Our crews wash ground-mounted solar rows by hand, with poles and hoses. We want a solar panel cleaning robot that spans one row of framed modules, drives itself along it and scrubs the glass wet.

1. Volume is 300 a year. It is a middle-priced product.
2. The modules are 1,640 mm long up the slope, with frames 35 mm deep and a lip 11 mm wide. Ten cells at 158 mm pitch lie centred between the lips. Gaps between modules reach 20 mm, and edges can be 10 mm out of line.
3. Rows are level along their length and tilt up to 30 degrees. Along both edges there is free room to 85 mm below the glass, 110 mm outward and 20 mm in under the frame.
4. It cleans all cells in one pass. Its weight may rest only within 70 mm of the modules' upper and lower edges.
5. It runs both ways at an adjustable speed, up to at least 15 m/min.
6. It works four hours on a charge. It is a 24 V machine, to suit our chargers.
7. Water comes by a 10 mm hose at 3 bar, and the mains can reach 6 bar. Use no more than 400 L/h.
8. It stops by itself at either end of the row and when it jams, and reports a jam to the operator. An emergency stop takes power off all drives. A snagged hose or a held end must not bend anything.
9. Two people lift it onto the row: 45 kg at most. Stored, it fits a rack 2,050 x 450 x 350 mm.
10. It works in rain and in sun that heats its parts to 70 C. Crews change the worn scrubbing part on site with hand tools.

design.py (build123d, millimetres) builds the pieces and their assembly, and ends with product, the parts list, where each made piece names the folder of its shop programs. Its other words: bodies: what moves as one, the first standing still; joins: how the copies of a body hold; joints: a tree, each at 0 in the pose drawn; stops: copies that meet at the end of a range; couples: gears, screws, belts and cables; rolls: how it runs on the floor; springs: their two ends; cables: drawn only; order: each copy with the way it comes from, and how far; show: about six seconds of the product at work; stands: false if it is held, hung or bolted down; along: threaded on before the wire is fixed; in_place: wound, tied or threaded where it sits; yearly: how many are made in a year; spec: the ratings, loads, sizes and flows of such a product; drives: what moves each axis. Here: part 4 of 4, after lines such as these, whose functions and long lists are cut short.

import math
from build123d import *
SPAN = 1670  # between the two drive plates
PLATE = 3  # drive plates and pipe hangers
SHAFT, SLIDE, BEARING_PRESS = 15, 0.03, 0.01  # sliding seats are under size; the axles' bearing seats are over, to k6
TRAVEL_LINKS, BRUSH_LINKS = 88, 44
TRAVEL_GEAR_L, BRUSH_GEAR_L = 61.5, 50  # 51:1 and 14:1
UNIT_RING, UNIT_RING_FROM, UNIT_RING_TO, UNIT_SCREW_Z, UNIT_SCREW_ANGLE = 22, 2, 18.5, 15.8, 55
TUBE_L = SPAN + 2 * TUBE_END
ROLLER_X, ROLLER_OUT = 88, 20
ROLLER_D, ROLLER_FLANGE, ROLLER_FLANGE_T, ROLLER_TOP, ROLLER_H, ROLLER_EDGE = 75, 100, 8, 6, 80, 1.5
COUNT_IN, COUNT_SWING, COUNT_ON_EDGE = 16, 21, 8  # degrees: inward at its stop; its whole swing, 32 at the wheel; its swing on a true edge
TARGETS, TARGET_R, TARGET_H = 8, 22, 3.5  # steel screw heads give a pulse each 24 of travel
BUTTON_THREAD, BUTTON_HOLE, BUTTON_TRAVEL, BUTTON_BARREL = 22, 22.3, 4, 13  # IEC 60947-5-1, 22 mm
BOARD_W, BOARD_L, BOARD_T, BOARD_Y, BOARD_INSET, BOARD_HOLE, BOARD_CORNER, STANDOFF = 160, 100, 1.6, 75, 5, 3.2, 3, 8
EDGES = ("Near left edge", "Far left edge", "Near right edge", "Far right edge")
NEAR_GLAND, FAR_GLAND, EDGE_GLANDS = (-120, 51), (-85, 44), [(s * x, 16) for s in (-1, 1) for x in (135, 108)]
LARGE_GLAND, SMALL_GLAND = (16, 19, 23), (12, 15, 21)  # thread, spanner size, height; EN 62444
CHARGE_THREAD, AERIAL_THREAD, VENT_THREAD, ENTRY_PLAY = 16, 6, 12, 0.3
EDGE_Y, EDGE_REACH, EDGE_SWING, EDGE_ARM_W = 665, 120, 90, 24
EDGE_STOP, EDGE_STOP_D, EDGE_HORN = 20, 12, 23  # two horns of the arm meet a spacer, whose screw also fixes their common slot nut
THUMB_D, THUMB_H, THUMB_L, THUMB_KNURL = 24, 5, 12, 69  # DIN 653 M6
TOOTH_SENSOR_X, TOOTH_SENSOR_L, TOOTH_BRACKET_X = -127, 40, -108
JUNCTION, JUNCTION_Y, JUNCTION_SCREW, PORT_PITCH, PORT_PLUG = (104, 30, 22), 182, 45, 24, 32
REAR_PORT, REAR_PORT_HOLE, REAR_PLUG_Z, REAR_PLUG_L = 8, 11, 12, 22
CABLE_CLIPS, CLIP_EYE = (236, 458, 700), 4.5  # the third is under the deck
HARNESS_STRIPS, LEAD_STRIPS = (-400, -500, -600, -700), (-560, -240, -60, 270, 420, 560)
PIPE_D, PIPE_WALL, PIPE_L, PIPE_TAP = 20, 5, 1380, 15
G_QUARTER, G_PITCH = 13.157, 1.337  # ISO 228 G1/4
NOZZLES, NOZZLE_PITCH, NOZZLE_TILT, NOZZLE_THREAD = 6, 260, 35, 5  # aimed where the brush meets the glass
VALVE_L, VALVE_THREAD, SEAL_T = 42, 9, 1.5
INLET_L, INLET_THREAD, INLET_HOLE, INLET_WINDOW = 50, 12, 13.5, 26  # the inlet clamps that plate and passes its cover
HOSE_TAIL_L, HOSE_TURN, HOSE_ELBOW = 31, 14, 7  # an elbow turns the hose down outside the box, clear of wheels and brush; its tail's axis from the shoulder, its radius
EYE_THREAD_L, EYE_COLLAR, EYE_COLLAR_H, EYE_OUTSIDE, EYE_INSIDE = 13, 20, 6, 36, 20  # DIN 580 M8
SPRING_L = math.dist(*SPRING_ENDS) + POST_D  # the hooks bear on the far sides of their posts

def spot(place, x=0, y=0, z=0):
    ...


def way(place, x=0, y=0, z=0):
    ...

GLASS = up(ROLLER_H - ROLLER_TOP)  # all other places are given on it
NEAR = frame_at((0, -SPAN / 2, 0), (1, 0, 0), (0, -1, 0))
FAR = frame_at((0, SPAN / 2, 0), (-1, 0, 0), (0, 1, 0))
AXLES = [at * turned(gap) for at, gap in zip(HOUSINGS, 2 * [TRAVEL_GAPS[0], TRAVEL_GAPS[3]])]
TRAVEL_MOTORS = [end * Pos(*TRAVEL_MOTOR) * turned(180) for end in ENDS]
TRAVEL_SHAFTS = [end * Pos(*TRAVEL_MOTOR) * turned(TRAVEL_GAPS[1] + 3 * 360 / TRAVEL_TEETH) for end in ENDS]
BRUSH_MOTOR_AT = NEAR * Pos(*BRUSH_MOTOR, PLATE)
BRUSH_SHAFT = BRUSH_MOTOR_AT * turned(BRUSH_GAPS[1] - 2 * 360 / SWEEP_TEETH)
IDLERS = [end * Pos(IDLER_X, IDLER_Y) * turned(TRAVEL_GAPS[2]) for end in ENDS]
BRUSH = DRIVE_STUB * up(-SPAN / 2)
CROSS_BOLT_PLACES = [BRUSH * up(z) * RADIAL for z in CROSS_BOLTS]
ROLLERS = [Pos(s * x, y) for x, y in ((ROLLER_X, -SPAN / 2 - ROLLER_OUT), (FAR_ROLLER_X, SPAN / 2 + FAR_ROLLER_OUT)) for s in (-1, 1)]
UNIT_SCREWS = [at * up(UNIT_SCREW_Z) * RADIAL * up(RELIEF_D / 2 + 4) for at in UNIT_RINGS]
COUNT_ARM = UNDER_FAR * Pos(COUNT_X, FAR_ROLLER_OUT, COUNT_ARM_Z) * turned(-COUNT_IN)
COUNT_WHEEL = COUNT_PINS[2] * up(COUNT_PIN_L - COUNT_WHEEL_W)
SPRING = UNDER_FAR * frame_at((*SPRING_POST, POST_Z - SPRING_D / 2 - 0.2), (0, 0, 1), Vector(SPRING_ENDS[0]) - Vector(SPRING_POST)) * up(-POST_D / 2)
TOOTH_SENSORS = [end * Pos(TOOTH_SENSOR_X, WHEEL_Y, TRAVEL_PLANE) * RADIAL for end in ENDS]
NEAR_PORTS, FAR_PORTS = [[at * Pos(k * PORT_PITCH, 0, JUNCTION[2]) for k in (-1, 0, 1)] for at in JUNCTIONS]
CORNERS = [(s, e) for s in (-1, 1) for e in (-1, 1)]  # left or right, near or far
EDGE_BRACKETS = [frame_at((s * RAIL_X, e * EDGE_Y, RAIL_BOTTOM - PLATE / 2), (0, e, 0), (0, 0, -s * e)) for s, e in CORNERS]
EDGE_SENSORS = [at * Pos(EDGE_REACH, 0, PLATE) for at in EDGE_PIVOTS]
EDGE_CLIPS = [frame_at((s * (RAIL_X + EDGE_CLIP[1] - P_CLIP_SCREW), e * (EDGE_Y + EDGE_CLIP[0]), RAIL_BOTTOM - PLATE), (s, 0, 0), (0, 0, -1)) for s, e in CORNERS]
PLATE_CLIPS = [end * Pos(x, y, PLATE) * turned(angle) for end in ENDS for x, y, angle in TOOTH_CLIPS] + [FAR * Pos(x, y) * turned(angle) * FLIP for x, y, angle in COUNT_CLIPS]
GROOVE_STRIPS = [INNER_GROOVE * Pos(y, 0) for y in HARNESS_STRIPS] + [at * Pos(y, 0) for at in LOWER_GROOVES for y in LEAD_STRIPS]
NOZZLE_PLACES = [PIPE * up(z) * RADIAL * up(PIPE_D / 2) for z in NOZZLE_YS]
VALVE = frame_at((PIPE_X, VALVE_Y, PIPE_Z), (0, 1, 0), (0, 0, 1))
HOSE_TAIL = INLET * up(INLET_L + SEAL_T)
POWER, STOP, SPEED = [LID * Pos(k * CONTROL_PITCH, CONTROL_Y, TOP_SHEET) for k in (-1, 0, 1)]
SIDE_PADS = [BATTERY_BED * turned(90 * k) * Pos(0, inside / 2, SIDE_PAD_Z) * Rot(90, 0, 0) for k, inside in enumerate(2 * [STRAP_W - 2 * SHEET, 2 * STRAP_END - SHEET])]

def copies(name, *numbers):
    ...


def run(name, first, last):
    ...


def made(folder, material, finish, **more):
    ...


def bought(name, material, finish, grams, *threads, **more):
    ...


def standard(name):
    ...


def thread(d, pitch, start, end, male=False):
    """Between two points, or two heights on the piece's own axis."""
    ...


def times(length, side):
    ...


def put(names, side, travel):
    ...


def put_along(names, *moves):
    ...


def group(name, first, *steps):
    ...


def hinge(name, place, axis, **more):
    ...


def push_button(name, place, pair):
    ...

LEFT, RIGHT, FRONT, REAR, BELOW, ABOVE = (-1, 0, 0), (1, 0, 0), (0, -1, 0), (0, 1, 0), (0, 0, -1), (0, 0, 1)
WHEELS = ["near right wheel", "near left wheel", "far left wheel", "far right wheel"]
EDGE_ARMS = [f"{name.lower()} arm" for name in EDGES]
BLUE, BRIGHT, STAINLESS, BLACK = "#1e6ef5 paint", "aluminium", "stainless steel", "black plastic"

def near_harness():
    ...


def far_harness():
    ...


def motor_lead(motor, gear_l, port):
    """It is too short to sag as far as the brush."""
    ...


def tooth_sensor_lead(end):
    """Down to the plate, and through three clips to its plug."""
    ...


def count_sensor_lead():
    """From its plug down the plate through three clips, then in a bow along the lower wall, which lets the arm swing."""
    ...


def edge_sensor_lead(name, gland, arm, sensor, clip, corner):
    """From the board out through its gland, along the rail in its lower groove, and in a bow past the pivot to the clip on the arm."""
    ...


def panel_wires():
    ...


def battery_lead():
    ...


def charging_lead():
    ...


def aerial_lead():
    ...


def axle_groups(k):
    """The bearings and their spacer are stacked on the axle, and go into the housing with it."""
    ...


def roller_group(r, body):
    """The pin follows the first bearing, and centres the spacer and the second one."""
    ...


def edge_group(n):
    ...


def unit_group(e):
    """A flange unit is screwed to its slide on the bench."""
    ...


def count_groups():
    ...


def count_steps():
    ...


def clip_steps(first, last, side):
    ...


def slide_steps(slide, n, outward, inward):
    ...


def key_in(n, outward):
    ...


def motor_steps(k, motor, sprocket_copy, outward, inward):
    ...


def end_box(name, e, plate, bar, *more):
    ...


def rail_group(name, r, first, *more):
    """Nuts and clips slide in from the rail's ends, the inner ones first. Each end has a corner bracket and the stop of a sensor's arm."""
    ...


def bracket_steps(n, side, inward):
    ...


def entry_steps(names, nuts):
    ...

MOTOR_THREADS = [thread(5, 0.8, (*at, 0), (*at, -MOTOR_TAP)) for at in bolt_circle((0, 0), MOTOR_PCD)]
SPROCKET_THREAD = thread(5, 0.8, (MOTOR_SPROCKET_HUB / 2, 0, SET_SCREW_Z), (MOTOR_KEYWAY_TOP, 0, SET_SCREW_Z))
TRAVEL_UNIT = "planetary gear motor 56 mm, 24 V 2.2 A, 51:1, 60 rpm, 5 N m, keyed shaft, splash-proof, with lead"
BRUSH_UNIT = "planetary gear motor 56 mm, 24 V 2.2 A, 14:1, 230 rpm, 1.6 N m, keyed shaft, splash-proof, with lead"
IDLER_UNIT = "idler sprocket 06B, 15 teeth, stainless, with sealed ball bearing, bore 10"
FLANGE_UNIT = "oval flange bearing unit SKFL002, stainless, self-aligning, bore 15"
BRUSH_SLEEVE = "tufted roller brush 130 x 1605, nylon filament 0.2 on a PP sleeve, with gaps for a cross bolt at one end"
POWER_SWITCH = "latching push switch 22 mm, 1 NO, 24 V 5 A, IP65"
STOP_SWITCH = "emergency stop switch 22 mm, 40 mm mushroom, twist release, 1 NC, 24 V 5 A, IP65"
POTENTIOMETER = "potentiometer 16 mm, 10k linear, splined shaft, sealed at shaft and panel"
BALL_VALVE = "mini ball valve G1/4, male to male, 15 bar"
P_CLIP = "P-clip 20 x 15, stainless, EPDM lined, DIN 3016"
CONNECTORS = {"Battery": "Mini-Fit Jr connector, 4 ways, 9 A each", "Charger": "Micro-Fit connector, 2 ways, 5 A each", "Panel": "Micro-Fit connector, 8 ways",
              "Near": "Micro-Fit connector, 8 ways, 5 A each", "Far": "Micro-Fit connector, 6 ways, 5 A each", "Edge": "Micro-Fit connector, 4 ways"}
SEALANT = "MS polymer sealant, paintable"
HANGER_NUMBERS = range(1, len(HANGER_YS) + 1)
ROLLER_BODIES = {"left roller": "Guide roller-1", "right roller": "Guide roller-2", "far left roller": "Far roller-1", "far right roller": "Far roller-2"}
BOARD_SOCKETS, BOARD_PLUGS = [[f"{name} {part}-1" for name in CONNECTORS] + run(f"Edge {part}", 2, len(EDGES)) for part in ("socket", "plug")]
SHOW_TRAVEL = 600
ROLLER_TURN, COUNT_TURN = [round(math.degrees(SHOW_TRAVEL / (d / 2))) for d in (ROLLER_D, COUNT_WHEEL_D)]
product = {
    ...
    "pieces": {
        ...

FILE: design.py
        "End cover": made("end_cover", "aluminium 5052-H32", BLUE),
        "Far cover": made("far_cover", "aluminium 5052-H32", BLUE),
        "Cover gasket": made("cover_gasket", "foam", "black rubber"),
        "Deck": made("deck", "aluminium 5052-H32", BLUE),
        "Axle housing": made("axle_housing", "aluminium 6061-T6", BRIGHT),
        "Spacer": made("spacer", "stainless steel 303", STAINLESS),
        "Axle": made("axle", "stainless steel 303", STAINLESS),
        "End washer": made("end_washer", "stainless steel 303", STAINLESS),
        "Wheel hub": made("wheel_hub", "aluminium 6061-T6", BRIGHT),
        "Tyre": made("tyre", "rubber", "#e2b04a plastic"),  # millable polyurethane rubber of 80 Shore A, pressed and cured on the knurled, primed hub
        "Idler pin": made("idler_pin", "stainless steel 303", STAINLESS),
        "Motor slide": made("motor_slide", "mild steel S235", "zinc steel"),
        "Bearing slide": made("bearing_slide", "aluminium 5052-H32", BRIGHT),
        "Brush tube": made("brush_tube", "aluminium 6063-T6", BRIGHT),
        "Brush plug": made("brush_plug", "aluminium 6061-T6", BRIGHT),
        "Drive stub": made("drive_stub", "stainless steel 303", STAINLESS),
        "Tail stub": made("tail_stub", "stainless steel 303", STAINLESS),
        "Guide roller": made("guide_roller", "acetal (POM)", "#f0efe6 plastic"),
        "Far roller": made("far_roller", "acetal (POM)", "#f0efe6 plastic"),
        "Guide pin": made("guide_pin", "stainless steel 303", STAINLESS),
        "Guide bar": made("guide_bar", "mild steel S235", "zinc steel"),
        "Far guide bar": made("far_guide_bar", "mild steel S235", "zinc steel"),
        "Count arm": made("count_arm", "aluminium 5052-H32", BRIGHT),
        "Count pin": made("count_pin", "stainless steel 303", STAINLESS),
        "Count wheel": made("count_wheel", "acetal (POM)", "#f0efe6 plastic"),
        "Count spring": made("count_spring", "stainless steel 304", STAINLESS),
        "Tooth sensor bracket": made("tooth_sensor_bracket", "aluminium 5052-H32", BRIGHT),
        "Edge sensor bracket": made("edge_sensor_bracket", "aluminium 5052-H32", BRIGHT),
        "Control case": made("control_case", "aluminium 5052-H32", BLUE),
        "Lid": made("lid", "aluminium 5052-H32", BLUE),
        "Lid gasket": made("lid_gasket", "foam", "black rubber"),
        "Battery strap": made("battery_strap", "aluminium 5052-H32", BRIGHT),
        "Battery pad": made("battery_pad", "foam", "black rubber"),
        "Side pad": made("side_pad", "foam", "black rubber"),
        "Controller board": made("controller_board", "FR4", "green plastic"),
        "Spray pipe": made("spray_pipe", "aluminium 6063-T6", BRIGHT),
        "Inlet pipe": made("inlet_pipe", "aluminium 6063-T6", BRIGHT),
        "Pipe hanger": made("pipe_hanger", "mild steel S235", BLUE),

        "Cover screw": standard("ISO7380 M4x8"),
        "Cover peg": standard("ISO4762 M4x6"),
        "Deck screw": standard("ISO7380 M4x12"),
        "Case screw": standard("ISO7380 M3x12"),
        "Lid screw": standard("ISO7380 M4x16"),
        "Tooth bracket screw": standard("ISO7380 M3x5"),
        "Board screw": standard("ISO7380 M3x5"),
        "Housing screw": standard("ISO7380 M5x10"),
        "Motor screw": standard("ISO7380 M5x10"),
        "End screw": standard("ISO10642 M6x16"),
        "Pipe clip screw": standard("ISO7380 M6x12"),
        "Bracket screw": standard("ISO7380 M6x16"),
        "Hanger screw": standard("ISO7380 M6x16"),
        "Edge stop screw": standard("ISO7380 M6x12"),
        "Lead clip screw": standard("ISO7380 M4x6"),
        "Count sensor screw": standard("ISO7380 M3x12"),
        "Arm post": standard("ISO4762 M5x20"),
        "Spring post": standard("ISO4762 M5x40"),
        "Count bolt": standard("ISO4762 M6x30"),
        "Unit screw": standard("ISO4762 M6x16"),
        "Target": {"bought": "ISO4017 M5x8", "finish": "zinc steel"},
        "Junction screw": standard("ISO4762 M3x25"),
        "Slide screw": standard("ISO4762 M6x12"),
        "Idler bolt": standard("ISO4762 M6x35"),
        "Cross bolt": standard("ISO4762 M6x50"),
        "Rail screw": standard("ISO4762 M8x20"),
        "Guide bolt": standard("ISO4762 M8x60"),
        "Ring screw": standard("ISO4026 M4x4"),
        "Sprocket screw": standard("ISO4026 M5x10"),
        **{name: standard("ISO7089 M6") for name in ("Bracket washer", "Slide washer", "Nut washer", "Idler washer", "Pipe clip washer", "Hanger washer")},
        "Lock nut": standard("ISO7040 M6"),
        "Cross bolt nut": standard("ISO7040 M6"),
        "Strap nut": standard("ISO10511 M4"),
        "Edge sensor nut": standard("ISO10511 M3"),
        "Edge clip nut": standard("ISO10511 M4"),
        "Post nut": standard("ISO4035 M5"),
        "Unit nut": standard("CLINCH M6"),
        "Clinch nut": standard("CLINCH M6"),
        "Hanger nut": standard("CLINCH M6"),
        "Slide nut": standard("CLINCH M6"),
        "Cover nut": standard("CLINCH M4"),
        "Strap stud": standard("STUD M4x10"),
        "Edge clip stud": standard("STUD M4x12"),
        "Edge sensor stud": standard("STUD M3x20"),
        "Standoff": bought("blind clinch standoff M3 x 8", "steel", "zinc steel", 0.7, thread(3, 0.5, STANDOFF, STANDOFF - 4)),
        "Bearing outer ring": {"bought": "BEARING 6002"},  # the sealed kind, 2RS
        "Bearing inner ring": {"bought": "BEARING 6002"},
        "Thumb screw": bought("knurled thumb screw M6 x 12, low, head 24 x 5", "stainless steel 303", STAINLESS, 19.3, thread(6, 1, 0, -THUMB_L, True)),
        "Count washer": bought("large washer ISO 7093, 6.4 x 18 x 1.6", STAINLESS, STAINLESS, 2.8),
        "Count bush": bought("flanged plain bush 10 x 12 x 7, flange 18, plastic", "filled pa6 with solid lubricant", "dark grey plastic", 0.55),
        "Lead grommet": bought("push-in grommet for a hole of 12, bore 9, 9 long", "rubber EPDM", "black rubber", 0.65),
        "Edge stop": bought("round spacer M6 x 3, bore 6.4, outside 12", STAINLESS, STAINLESS, 1.9),
        "Hose eye": bought("eye bolt DIN580 M8, 140 kg, stainless A2", STAINLESS, STAINLESS, 47, thread(8, 1.25, 0, -EYE_THREAD_L, True)),
        "Lid stop": bought("round spacer M4 x 2, bore 4.3, outside 8", "aluminium", BRIGHT, 0.2),
        "Guide washer": bought("large washer ISO 7093, 8.4 x 24 x 2", STAINLESS, STAINLESS, 6.2),
        "Circlip": bought("internal circlip DIN 472, 32 x 1.2, stainless", "stainless spring steel 301", STAINLESS, 2.2, flexible=True),
        "Key": bought("parallel key DIN 6885 A, 5 x 5 x 16, stainless", STAINLESS, STAINLESS, 2.9),
        "Motor key": bought("parallel key DIN 6885 A, 4 x 4 x 16, stainless", STAINLESS, STAINLESS, 1.9),
        "Corner bracket": bought("die-cast corner bracket 4040", "aluminium", BRIGHT, 48),
        "Slot nut": bought("slot nut M6 for groove 8, 22 long", "steel", "zinc steel", 13.8, thread(6, 1, 1.2, -6.4)),
        "Long slot nut": bought("slot nut M6 for groove 8, 40 long", "steel", "zinc steel", 26.5, thread(6, 1, 1.2, -6.4)),
        "Twin slot nut": bought("slot nut 2 x M6 for groove 8, 40 long", "steel", "zinc steel", 25, *[thread(6, 1, (x, 0, 1.2), (x, 0, -6.4)) for x in (0, -EDGE_STOP)]),
        "Groove strip": bought("cover strip for groove 8, UV-stable, cut to 60", "PP", BLACK, 0.7, flexible=True),
        "Lead clip": bought("nylon P-clip 3 mm, 10 wide, M4, black", "PA6", BLACK, 0.5, flexible=True),
        "Cable clip": bought("cable clip for groove 8", "PA6", "light grey plastic", 1.5),
        "Wear strip": bought("self-adhesive wear strip 15 x 1, cut to 150", "PA6", "white plastic", 2.5),
        "Corner seal": bought(SEALANT, "rubber", "grey plastic", 3),
        "Mirrored corner seal": bought(SEALANT, "rubber", "grey plastic", 3),
        "Heat pad": bought("soft thermal gap pad 70 x 20 x 7, 6 W/mK, self-adhesive", "silicone", "grey plastic", 30),

        "Travel motor": bought(TRAVEL_UNIT, "steel", "black paint", 1700, *MOTOR_THREADS),
        "Travel motor shaft": bought(TRAVEL_UNIT, "steel", "steel", 35),
        "Brush motor": bought(BRUSH_UNIT, "steel", "black paint", 1550, *MOTOR_THREADS),
        "Brush motor shaft": bought(BRUSH_UNIT, "steel", "steel", 35),
        "Axle sprocket": bought("sprocket 06B, 13 teeth, hardened, zinc plated, 20 long, bore 15 with keyway", "steel C45", "zinc steel", 90),
        "Travel sprocket": bought("sprocket 06B, 15 teeth, hardened, zinc plated, 20 long, bore 12 with keyway and set screw", "steel C45", "zinc steel", 150, SPROCKET_THREAD),
        "Brush motor sprocket": bought("sprocket 06B, 17 teeth, hardened, zinc plated, 20 long, bore 12 with keyway and set screw", "steel C45", "zinc steel", 170, SPROCKET_THREAD),
        "Idler": bought(IDLER_UNIT, STAINLESS, STAINLESS, 65),
        "Idler inner ring": bought(IDLER_UNIT, STAINLESS, STAINLESS, 10),
        "Travel chain": bought(f"roller chain ISO 606 06B-1, {TRAVEL_LINKS} links with the connecting link, nickel plated", "steel", "steel", 345),
        "Brush chain": bought(f"roller chain ISO 606 06B-1, {BRUSH_LINKS} links with the connecting link, nickel plated", "steel", "steel", 170),
        "Flange unit housing": bought(FLANGE_UNIT, STAINLESS, STAINLESS, 85),
        "Flange unit ring": bought(FLANGE_UNIT, STAINLESS, STAINLESS, 25, thread(4, 0.7, (UNIT_RING / 2, 0, UNIT_SCREW_Z), (SHAFT / 2, 0, UNIT_SCREW_Z))),
        "Brush sleeve": bought(BRUSH_SLEEVE, "PP", "white plastic", 800),
        "Bristles": bought(BRUSH_SLEEVE, "nylon bristles", "white plastic", 1000),

        "Battery": bought("lithium battery pack 24 V 10 Ah with protection board and thermistor, which block charging above the cells' limit, one lead for load and charge", "plastic", "#24408c plastic", 1800),
        "Power switch barrel": bought(POWER_SWITCH, "plastic", BLACK, 10, thread(BUTTON_THREAD, 1.5, 0, 4 - BUTTON_BARREL, True)),
        "Power switch bezel": bought(POWER_SWITCH, "brass", "chrome", 6),
        "Power switch button": bought(POWER_SWITCH, "plastic", "#c8202c plastic", 2),
        "Power switch nut": bought(POWER_SWITCH, "plastic", BLACK, 2, thread(BUTTON_THREAD, 1.5, 0, 5)),
        "Power switch contacts": bought(POWER_SWITCH, "plastic", "dark grey plastic", 25),
        "Emergency stop collar": bought(STOP_SWITCH, "plastic", "chrome", 14, thread(BUTTON_THREAD, 1.5, 0, 4 - BUTTON_BARREL, True)),
        "Emergency stop head": bought(STOP_SWITCH, "plastic", "#f0323c plastic", 10),
        "Emergency stop nut": bought(STOP_SWITCH, "plastic", BLACK, 2, thread(BUTTON_THREAD, 1.5, 0, 5)),
        "Emergency stop contacts": bought(STOP_SWITCH, "plastic", "dark grey plastic", 25),
        "Potentiometer": bought(POTENTIOMETER, "steel", "zinc steel", 6, thread(7, 0.75, 0, 7, True)),
        "Potentiometer shaft": bought(POTENTIOMETER, "aluminium", BRIGHT, 1),
        "Potentiometer nut": bought("panel nut M7 x 0.75", "steel", "zinc steel", 1, thread(7, 0.75, 0, 2.5)),
        "Speed knob": bought("fluted control knob 22 mm, push-on, for a knurled 6 mm shaft", "ABS", BLACK, 4),
        **{f"{name} {part}": bought(unit, "PA6", BLACK, 2) for name, unit in CONNECTORS.items() for part in ("socket", "plug")},
        "Harness gland": bought("cable gland M16 x 1.5, IP68 with its sealing ring", "PA6", BLACK, 7, thread(LARGE_GLAND[0], 1.5, 0, -8, True)),
        "Harness gland nut": bought("gland nut M16 x 1.5", "PA6", BLACK, 1.5, thread(LARGE_GLAND[0], 1.5, 0, 5)),
        "Sensor gland": bought("cable gland M12 x 1.5, IP68 with its sealing ring", "PA6", BLACK, 4, thread(SMALL_GLAND[0], 1.5, 0, -8, True)),
        "Sensor gland nut": bought("gland nut M12 x 1.5", "PA6", BLACK, 1, thread(SMALL_GLAND[0], 1.5, 0, 5)),
        "Charge socket": bought("circular connector M12 A, 4 female contacts, panel, front mount, 4 A, IP67", "brass", "chrome", 21, thread(CHARGE_THREAD, 1.5, 0, -15, True), thread(12, 1, 4, -5)),
        "Charge socket nut": bought("panel nut M16 x 1.5", "brass", "chrome", 2.8, thread(CHARGE_THREAD, 1.5, 0, 3)),
        "Aerial": bought("stub aerial 2.4 GHz, sealed bulkhead, with U.FL lead", "plastic", BLACK, 6, thread(AERIAL_THREAD, 0.75, 0, -9, True)),
        "Aerial nut": bought("panel nut M6 x 0.75", "brass", "brass", 0.5, thread(AERIAL_THREAD, 0.75, 0, 2)),
        "Vent": bought("pressure vent M12 x 1.5 with ePTFE membrane, IP68", "PA6", BLACK, 3, thread(VENT_THREAD, 1.5, 0, -8, True)),
        "Vent nut": bought("gland nut M12 x 1.5", "PA6", BLACK, 1, thread(VENT_THREAD, 1.5, 0, 5)),
        "Tooth sensor": bought("inductive sensor M8, range 3 mm, PNP, 10 to 30 V, IP67", "brass", "chrome", 15, thread(8, 1, 0.5, TOOTH_SENSOR_L - 5, True)),
        "Tooth sensor nut": bought("panel nut M8 x 1", "brass", "chrome", 3, thread(8, 1, 0, 4)),
        "Count sensor": bought("flat inductive sensor 30 x 10 x 6, range 3 mm, PNP, 10 to 30 V, IP67", "plastic", BLACK, 5),
        "Edge sensor": bought("flat ultrasonic sensor, 30 to 250 mm, taught window, 50 Hz, PNP, 18 to 30 V 25 mA, IP67", "plastic", BLACK, 15),

        "Junction": bought("passive distributor, IP67: trunk M12 Y with 4 x 6 A and 4 signal contacts, 2 x M12 A of 4 A, 1 x M8", "plastic", BLACK, 90,
                           thread(REAR_PORT, 1, -PLATE, -PLATE - 5, True),
                           *[thread(12, 1, (k * PORT_PITCH, 0, JUNCTION[2]), (k * PORT_PITCH, 0, JUNCTION[2] - 8)) for k in (-1, 0, 1)]),
        "Round plug": bought("keyed plug M12, moulded on its lead, IP67", "plastic", BLACK, 14, thread(12, 1, 0, -8, True)),  # Y-coded on a harness, A-coded on the others
        "Port cap": bought("screw cap for an M12 socket", "plastic", BLACK, 2, thread(12, 1, 0, -6, True)),
        "Angle plug": bought("keyed angle plug M8, moulded on its lead, IP67", "plastic", BLACK, 6, thread(REAR_PORT, 1, PLATE + 0.5, PLATE + 5)),

        "Nozzle": bought("flat fan nozzle M5, 110 degrees, 0.75 L/min at 3 bar", STAINLESS, STAINLESS, 3, thread(NOZZLE_THREAD, 0.8, 0, -PIPE_WALL, True)),
        "Sealing ring": bought("flat sealing ring DIN 7603, 14 x 18 x 1.5", "aluminium", BRIGHT, 0.4),
        "Pipe plug": bought("screw plug DIN 908, G1/4", STAINLESS, STAINLESS, 16, thread(G_QUARTER, G_PITCH, 0, -12, True)),
        "Valve body": bought(BALL_VALVE, "brass", "chrome", 62, *[thread(G_QUARTER, G_PITCH, (s * (VALVE_L / 2 - VALVE_THREAD), 0, 0), (s * VALVE_L / 2, 0, 0), True) for s in (-1, 1)]),
        "Valve handle": bought(BALL_VALVE, "brass", BLACK, 9),
        "Inlet": bought("hexagon extension G1/4 x 50, male to female, nickel plated", "brass", "chrome", 110,
                        thread(G_QUARTER, G_PITCH, 0, -INLET_THREAD, True), thread(G_QUARTER, G_PITCH, INLET_L, INLET_L - INLET_THREAD)),
        "Hose tail": bought("swivelling elbow hose tail G1/4 for a 10 mm hose", "brass", "chrome", 39, thread(G_QUARTER, G_PITCH, 0, -8, True)),
        "Pipe clip band": bought(P_CLIP, STAINLESS, STAINLESS, 13),
        "Pipe clip liner": bought(P_CLIP, "rubber EPDM", "black rubber", 2),
    },
    "bodies": {
        "frame": ["Left rail-1"],
        **{name: [f"{piece}-{k}" for piece in ("Axle", "Wheel hub", "Tyre", "Axle sprocket")]
           + [c for piece in ("Key", "Spacer", "Bearing inner ring", "End washer", "End screw") for c in copies(piece, 2 * k - 1, 2 * k)] for k, name in enumerate(WHEELS, 1)},
        **{f"{end} motor": [f"Travel motor shaft-{e}", f"Travel sprocket-{e}", f"Motor key-{e}", f"Sprocket screw-{e}"] for e, end in ((1, "near"), (2, "far"))},
        **{f"{end} idler": [f"Idler-{e}"] for e, end in ((1, "near"), (2, "far"))},
        "brush motor": ["Brush motor shaft-1", "Brush motor sprocket-1", "Motor key-3", "Sprocket screw-3"],
        "brush": ["Brush tube-1", "Brush sleeve-1", "Bristles-1", "Drive stub-1", "Tail stub-1", "Key-9", "Axle sprocket-5", "End washer-9", "End screw-9",
                  *[c for piece in ("Brush plug", "Cross bolt", "Cross bolt nut", "Flange unit ring", "Ring screw") for c in copies(piece, 1, 2)]],
        **{name: [body, f"Circlip-{k}", *copies("Bearing outer ring", 2 * k - 1, 2 * k)] for k, (name, body) in enumerate(ROLLER_BODIES.items(), 5)},
        "count arm": ["Count arm-1", "Count bush-1", "Lead grommet-1", "Count pin-3", "Count washer-3", "Count bolt-3", "Count sensor-1", *copies("Count sensor screw", 1, 2),
                      "Arm post-1", "Post nut-1"],
        "count wheel": ["Count wheel-1", *run("Target", 1, TARGETS)],
        **{name: [*[f"{piece}-{n}" for piece in ("Edge sensor bracket", "Edge sensor", "Edge clip stud", "Edge clip nut")], f"Lead clip-{len(PLATE_CLIPS) + n}",
                  *[c for piece in ("Edge sensor stud", "Edge sensor nut") for c in copies(piece, 2 * n - 1, 2 * n)]] for n, name in enumerate(EDGE_ARMS, 1)},
        "power button": ["Power switch button-1"],
        "stop button": ["Emergency stop head-1"],
        "speed knob": ["Potentiometer shaft-1", "Speed knob-1"],
        "water valve": ["Valve handle-1"],
    },
    "joins": [
        *[[f"Corner angle-{k}", plate, "weld"] for k, plate in enumerate(4 * ["Near plate-1"] + 4 * ["Far plate-1"], 1)],  # TIG fillets along both toes and round the outer end
        ["Wear strip-1", "Guide bar-1", "glue"], ["Wear strip-2", "Far guide bar-1", "glue"],
        *[[plug, "Brush tube-1", "glue"] for plug in copies("Brush plug", 1, 2)],
        *[[f"Slide nut-{k}", plate, "press"] for k, plate in enumerate(4 * ["Near plate-1"] + 2 * ["Far plate-1"], 1)],
        *[[f"Unit nut-{k}", f"Bearing slide-{(k + 1) // 2}", "press"] for k in range(1, 5)],
        *[[stud, f"Edge sensor bracket-{n}", "press"] for n in range(1, 5) for stud in [*copies("Edge sensor stud", 2 * n - 1, 2 * n), f"Edge clip stud-{n}"]],
        ["Count bush-1", "Count arm-1", "press"], ["Lead grommet-1", "Count arm-1", "press"],
        *[[f"Clinch nut-{k}", plate, "press"] for k, plate in enumerate(2 * ["Near plate-1", "Far plate-1"], 1)],
        *[[f"Cover nut-{k}", plate, "press"] for k, plate in enumerate(4 * ["Near plate-1"] + 4 * ["Far plate-1"], 1)],
        *[[f"Hanger nut-{k}", f"Pipe hanger-{k}", "press"] for k in HANGER_NUMBERS],
        *[[part, "Control case-1", "glue"] for part in copies("Corner seal", 1, 2) + copies("Mirrored corner seal", 1, 2) + ["Heat pad-1"]],
        *[[part, "Control case-1", "press"] for part in run("Strap stud", 1, 4) + run("Standoff", 1, 6)],
        *[[f"Tyre-{k}", f"Wheel hub-{k}", "overmould"] for k in range(1, 5)],
        *[[f"Bearing inner ring-{n}", f"Axle-{(n + 1) // 2}", "press"] for n in range(1, 9)],
        *[[ring, body, "press"] for k, body in enumerate(ROLLER_BODIES.values(), 5) for ring in copies("Bearing outer ring", 2 * k - 1, 2 * k)],
        ["Cover gasket-1", "End cover-1", "glue"], ["Cover gasket-2", "Far cover-1", "glue"],
        ["Lid gasket-1", "Lid-1", "glue"], ["Battery pad-1", "Control case-1", "glue"],
        *[[pad, "Battery strap-1", "glue"] for pad in ["Battery pad-2", *run("Side pad", 1, 4)]],
        *[[socket, "Controller board-1", "solder"] for socket in BOARD_SOCKETS],
        ["Speed knob-1", "Potentiometer shaft-1", "press"],
        *[[clip, "Left rail-1", "clamp"] for clip in run("Cable clip", 1, len(CABLE_CLIPS))],  # their feet spring behind the groove's lips
        *[[f"Groove strip-{k}", "Left rail-1" if spot(at)[0] < 0 else "Right rail-1", "snap"] for k, at in enumerate(GROOVE_STRIPS, 1)],
        *[[f"Pipe clip liner-{k}", "Spray pipe-1", "clamp"] for k in HANGER_NUMBERS],
    ],
    "joints": [
        *[hinge(name, at, REAR) for name, at in zip(WHEELS, AXLES)],
        hinge("near motor", TRAVEL_SHAFTS[0], REAR), hinge("far motor", TRAVEL_SHAFTS[1], REAR),
        hinge("near idler", IDLERS[0], REAR), hinge("far idler", IDLERS[1], REAR),
        hinge("brush", BRUSH, REAR), hinge("brush motor", BRUSH_SHAFT, REAR),
        *[hinge(name, at, ABOVE) for name, at in zip(ROLLER_BODIES, ROLLERS)],
        hinge("count arm", COUNT_ARM, BELOW, range=[0, COUNT_SWING], holds_by="load"),  # the module's edge swings it against its spring
        hinge("count wheel", COUNT_WHEEL, ABOVE, on="count arm"),
        *[hinge(name, at, way(at, z=1), range=[0, EDGE_SWING], holds_by=[f"Thumb screw-{n}", f"Edge sensor bracket-{n}"]) for n, (name, at) in enumerate(zip(EDGE_ARMS, EDGE_BRACKETS), 1)],
        push_button("power button", POWER, ["Power switch button-1", "Power switch barrel-1"]),
        push_button("stop button", STOP, ["Emergency stop head-1", "Emergency stop collar-1"]),
        hinge("speed knob", SPEED, BELOW, range=[-150, 150], holds_by=["Potentiometer shaft-1", "Potentiometer-1"]),
        hinge("water valve", VALVE, BELOW, range=[0, 90], holds_by=["Valve handle-1", "Valve body-1"]),
    ],
    "stops": [
        *[{"joint": "count arm", "at": at, "between": ["Count arm-1", "Count pin-2"]} for at in (0, COUNT_SWING)],
        *[{"joint": name, "at": at, "between": [f"Edge sensor bracket-{n}", f"Edge stop-{n}"]} for n, name in enumerate(EDGE_ARMS, 1) for at in (0, EDGE_SWING)],
    ],
    "springs": [{"copy": "Count spring-1", "from": ["frame", spot(GLASS * SPRING)], "to": ["count arm", spot(GLASS * SPRING, z=SPRING_L)]}],
    "couples": [
        *[{"follows": follower, "drive": WHEELS[2 * e - 2], "between": [wheel, f"Axle sprocket-{2 * e - 1}"], "belt": f"Travel chain-{e}", **more}
          for e, end in ((1, "near"), (2, "far"))
          for follower, wheel, more in ((WHEELS[2 * e - 1], f"Axle sprocket-{2 * e}", {}), (f"{end} motor", f"Travel sprocket-{e}", {}), (f"{end} idler", f"Idler-{e}", {"crossed": True}))],
        {"follows": "brush motor", "drive": "brush", "between": ["Brush motor sprocket-1", "Axle sprocket-5"], "belt": "Brush chain-1"},
    ],
    "drives": [  # through the chains, less 5%: the motor's rated torque, its torque at its bridge's limit of 2.6 A for travel and 3.5 A for the brush, and its speed without load
        *[{"joint": WHEELS[2 * e - 2], "by": [f"Travel motor-{e}", f"Travel motor shaft-{e}"], "rated": 4.1, "peak": 4.83, "speed": 415} for e in (1, 2)],
        {"joint": "brush", "by": ["Brush motor-1", "Brush motor shaft-1"], "rated": 1.15, "peak": 1.8, "speed": 1800},
    ],
    "rolls": {"along": list(RIGHT), "wheels": [[name, f"Tyre-{k}"] for k, name in enumerate(WHEELS, 1)]},  # on the modules, not on the floor
    "stands": False,  # it lies on a row of modules, and hangs on their upper edge by the guide rollers
    # Supply: the 24 V 10 Ah pack feeds the board by its plugged lead and a 15 A fuse. Charging, 2 A: rear socket, charging lead, a 3 A fuse, the same lead.
    # Motor rail, 24 V 9 A peak: through two relays in series, whose coils both hang on the power button and on the stop button's closed contact.
    # The main relay charges the rail through 100 ohm, then the bypass relay closes. The rail is read at each start and stop, which shows a welded contact.
    # Logic rail, 24 V 0.3 A: through the power button, clamped and damped; it feeds a 5 V 1 A converter and a 3.3 V 0.5 A regulator.
    # Sensor rail, 24 V 0.15 A: from the logic rail through a fast 375 mA fuse of its own, so that a harmed lead leaves controller and radio alive.
    # Near travel motor, brush motor: a bridge each, limited to 2.6 A and 3.5 A; near harness, near distributor, their plugged leads.
    # Far travel motor: the third bridge, limited to 2.6 A; far harness, far distributor, its plugged lead.
    # The brush turns the same way as the wheels and reverses with them, so that it pushes the robot along.
    # Tooth sensors: inputs 1 and 2, through the harness and distributor of their end. Row-end sensors: inputs 3 to 6, by their own leads.
    # Count sensor: input 7, through the far distributor and harness. Gyro: on the board.
    # Steering: the gyro gives the skew even while tyres slip; its drift is taken out whenever both tooth counts agree with the count wheel.
    # The end that leads is slowed, to half speed at most. At 3 degrees of skew, or when the count stops, it backs up until the bridge is
    # square, and the robot tries again. So the leading roller levers the bridge over an edge that stands out, and the trailing one follows.
    # Jam: no count for a second while the tyres turn, on the third try; or over 2.2 A in any bridge for a second. Either drops both relays,
    # which stops tyres and brush until the robot is started afresh, and is reported by radio.
    # Power button, stop button, speed potentiometer: seven wires to the panel plug. Aerial: its lead clips on the radio module.
    "cables": [
        near_harness(), far_harness(),
        motor_lead(TRAVEL_MOTORS[0], TRAVEL_GEAR_L, NEAR_PORTS[2]), motor_lead(TRAVEL_MOTORS[1], TRAVEL_GEAR_L, FAR_PORTS[1]), motor_lead(BRUSH_MOTOR_AT, BRUSH_GEAR_L, NEAR_PORTS[1]),
        tooth_sensor_lead(NEAR), tooth_sensor_lead(FAR), count_sensor_lead(),
        *map(edge_sensor_lead, EDGES, EDGE_GLANDS, EDGE_ARMS, EDGE_SENSORS, EDGE_CLIPS, CORNERS),
        *panel_wires(), battery_lead(), charging_lead(), aerial_lead(),
    ],
    "order": [
        *[step for k in range(1, 5) for step in axle_groups(k)],
        *[roller_group(r, body) for r, body in enumerate(ROLLER_BODIES.values(), 1)],
        *[edge_group(n) for n in range(1, len(EDGES) + 1)], unit_group(1), unit_group(2), *count_groups(),
        *[group(f"wheel {k}", f"Wheel hub-{k}", put(f"Tyre-{k}", way(AXLES[k - 1], z=-1), 60)) for k in range(1, 5)],  # the tyre is cured on its hub in the mould
        *[group(f"tooth sensor {e}", f"Tooth sensor-{e}", put(f"Tooth sensor nut-{2 * e - 1}", way(TOOTH_SENSORS[e - 1], z=-1), 30)) for e in (1, 2)],
        end_box("near box", 1, "Near plate-1", "Guide bar-1", *slide_steps("Motor slide-1", 1, FRONT, REAR),
                *motor_steps(3, ["Brush motor-1", "Brush motor shaft-1"], "Brush motor sprocket-1", FRONT, REAR)[:2]),
        end_box("far box", 2, "Far plate-1", "Far guide bar-1", *count_steps(), *clip_steps(7, len(PLATE_CLIPS), FRONT)),
        rail_group("left rail", 1, "Left rail-1", *[put(clip, REAR, 650) for clip in run("Cable clip", 1, len(CABLE_CLIPS))]),
        rail_group("right rail", 2, "Right rail-1", *[put(f"Slot nut-{n}", side, 750) for n, side in ((3, FRONT), (4, REAR), (5, REAR))]),
        group("brush", "Brush tube-1", put(["Brush sleeve-1", "Bristles-1"], REAR, TUBE_L + 10), put("Brush plug-1", FRONT, 50), put("Brush plug-2", REAR, 50)),
        group("drive stub", "Drive stub-1", key_in(9, FRONT), put("Axle sprocket-5", FRONT, 50), put("End washer-9", FRONT, 20), put("End screw-9", FRONT, 30)),
        *[group(f"hanger {k}", f"Pipe hanger-{k}", put(f"Hanger nut-{k}", RIGHT, 70)) for k in HANGER_NUMBERS],
        group("pipe", "Spray pipe-1",
              *[put([f"Pipe clip band-{n}", f"Pipe clip liner-{n}"], side, 520) for n, side in ((1, FRONT), (2, REAR), (3, REAR))],
              put(run("Nozzle", 1, NOZZLES), way(NOZZLE_PLACES[0], z=1), 20), put("Sealing ring-1", FRONT, 20), put("Pipe plug-1", FRONT, 20),
              put(["Valve body-1", "Valve handle-1"], REAR, 20), put("Inlet pipe-1", REAR, 20)),
        group("board", "Controller board-1", put(BOARD_SOCKETS, ABOVE, 20)),
        group("strap", "Battery strap-1", put("Battery pad-2", BELOW, 70), *[put_along(f"Side pad-{k}", way(at, z=5), times(60, BELOW)) for k, at in enumerate(SIDE_PADS, 1)]),
        group("case", "Control case-1", put(run("Strap stud", 1, 4) + run("Standoff", 1, 6), BELOW, 20),
              {"put": copies("Corner seal", 1, 2) + copies("Mirrored corner seal", 1, 2), "in_place": "poured"},
              *entry_steps(copies("Harness gland", 1, 2) + run("Sensor gland", 1, len(EDGES)) + ["Charge socket-1", "Aerial-1", "Vent-1"],
                           copies("Harness gland nut", 1, 2) + run("Sensor gland nut", 1, len(EDGES)) + ["Charge socket nut-1", "Aerial nut-1", "Vent nut-1"]),
              put("Port cap-1", REAR, 20), put("Heat pad-1", ABOVE, 100), put("@board", ABOVE, 100), put(run("Board screw", 1, 6), ABOVE, 100), put("Battery pad-1", ABOVE, 100), put("Battery-1", ABOVE, 100),
              put("@strap", ABOVE, 100), put(run("Strap nut", 1, 4), ABOVE, 100)),
        group("lid", "Lid-1", put("Lid gasket-1", BELOW, 90), put(run("Lid stop", 1, 6), BELOW, 90),
              put(["Power switch barrel-1", "Power switch bezel-1", "Power switch button-1"], ABOVE, 30), put(["Emergency stop collar-1", "Emergency stop head-1"], ABOVE, 30),
              put(["Power switch nut-1", "Emergency stop nut-1"], BELOW, 90), put(["Power switch contacts-1", "Emergency stop contacts-1"], BELOW, 90),
              put(["Potentiometer-1", "Potentiometer shaft-1"], BELOW, 100), put("Potentiometer nut-1", ABOVE, 30), put("Speed knob-1", ABOVE, 30)),
        group("cover 1", "End cover-1", put("Cover gasket-1", REAR, 60)), group("cover 2", "Far cover-1", put("Cover gasket-2", FRONT, 60)),

        {"put": ["@near box"]},
        put(["@left rail"], REAR, 200), put(["@right rail"], REAR, 200), put(copies("Rail screw", 1, 2), FRONT, 70),
        *bracket_steps(7, LEFT, REAR), *bracket_steps(9, RIGHT, REAR),
        put("@far box", REAR, 200), put(copies("Rail screw", 3, 4), REAR, 70),
        *bracket_steps(8, LEFT, FRONT), *bracket_steps(10, RIGHT, FRONT),
        *[put(f"@edge sensor {n}", BELOW, 20) for n in range(1, len(EDGES) + 1)], put(run("Thumb screw", 1, len(EDGES)), BELOW, 30),
        *[put(f"@hanger {k}", BELOW, 60) for k in HANGER_NUMBERS], put(copies("Hanger washer", *HANGER_NUMBERS), BELOW, 60), put(copies("Hanger screw", *HANGER_NUMBERS), BELOW, 70),
        put_along("@pipe", (-10, 0, 0), (0, -15, 0), (0, 0, -10), (-40, 0, 0), (0, 0, -200)), put(copies("Pipe clip washer", *HANGER_NUMBERS), LEFT, 40), put(copies("Pipe clip screw", *HANGER_NUMBERS), LEFT, 50),
        put("Inlet-1", REAR, 70),
        # The brush goes into the finished frame, and comes out the same way when it is worn.
        put("@brush", BELOW, 200), put("@drive stub", FRONT, 120), put("Tail stub-1", REAR, 120),
        put(copies("Cross bolt nut", 1, 2), way(CROSS_BOLT_PLACES[0], z=-1), 40), put(copies("Cross bolt", 1, 2), way(CROSS_BOLT_PLACES[0], z=1), 110),
        *[put(f"Ring screw-{e}", way(UNIT_SCREWS[e - 1], z=1), 25) for e in (1, 2)],
        *motor_steps(3, ["Brush motor-1", "Brush motor shaft-1"], "Brush motor sprocket-1", FRONT, REAR)[2:], {"put": ["Brush chain-1"], "in_place": "wound"},
        put("@case", ABOVE, 100), put(run("Case screw", 1, 4), ABOVE, 40), put(BOARD_PLUGS, ABOVE, 100),
        put_along(run("Round plug", 1, 3), (0, 15, 0), (0, 0, 60)), put_along(run("Round plug", 4, 6), (0, -15, 0), (0, 0, 60)),
        put(run("Groove strip", 1, len(HARNESS_STRIPS)), RIGHT, 15), put(run("Groove strip", len(HARNESS_STRIPS) + 1, len(GROOVE_STRIPS)), BELOW, 15),
        put("@lid", ABOVE, 100), put(run("Lid screw", 1, 6), ABOVE, 40), put(copies("Deck", 1, 2), ABOVE, 40), put(run("Deck screw", 1, 8), ABOVE, 40),
        put("@cover 1", FRONT, 70), put("@cover 2", REAR, 100), put(run("Cover screw", 1, 4), ABOVE, 30), put(run("Cover peg", 1, 4), BELOW, 30),
        put("Sealing ring-2", REAR, 20), put("Hose tail-1", REAR, 20),  # the elbow can't pass the far cover's window
    ],
    "show": [
        {"move": {**dict.fromkeys(EDGE_ARMS, EDGE_SWING), "count arm": COUNT_ON_EDGE}, "seconds": 0.7},
        {"move": {"power button": BUTTON_TRAVEL}, "seconds": 0.3},
        {"move": {"speed knob": 90, "brush": 720}, "seconds": 0.7},
        {"move": {"roll": SHOW_TRAVEL, "brush": 4320, "left roller": ROLLER_TURN, "right roller": ROLLER_TURN, "count wheel": -COUNT_TURN}, "seconds": 2.1, "steady": True},
        {"move": {"roll": 0, "brush": 720, "left roller": 0, "right roller": 0, "count wheel": 0}, "seconds": 2.1, "steady": True},
        {"move": {"stop button": BUTTON_TRAVEL, "water valve": 90}, "seconds": 0.5},
    ],
    "spec": {
        "size": [ROLLER_FLANGE / 2 + ROLLER_OUT + SPAN + PLATE + INLET_L + SEAL_T + HOSE_TURN + HOSE_ELBOW, None, None],
        "grams": 33000,
        "volts": 24, "watts": 55, "run_hours": 4,  # at work the wet brush takes about 25 W, travel 25 W, logic and relays 5 W
        "mates": [["Spray pipe-1", "G1/4"]],
        # A snagged hose or a held end, on dry glass and a row at 30 degrees: 194 N m of yaw wedges the bridge on one roller at each end.
        "loads": [*[{"on": body, "newtons": 800, "way": list(FRONT)} for body in copies("Guide roller", 1, 2)],
                  *[{"on": body, "newtons": 800, "way": list(REAR)} for body in copies("Far roller", 1, 2)],
                  {"on": "Hose eye-1", "newtons": 224, "way": list(RIGHT)},  # both drives and the brush pull on a snagged hose
                  {"in": "Spray pipe-1", "bar": 6}],  # the mains' water
        "flows": [{"of": "water", "bar": 3, "in": spot(GLASS * HOSE_TAIL, 0, 3 - HOSE_TAIL_L, HOSE_TURN), "out": spot(GLASS * NOZZLE_PLACES[0], z=4), "open": {"water valve": 0}, "shut": {"water valve": 90}}],
    },
}
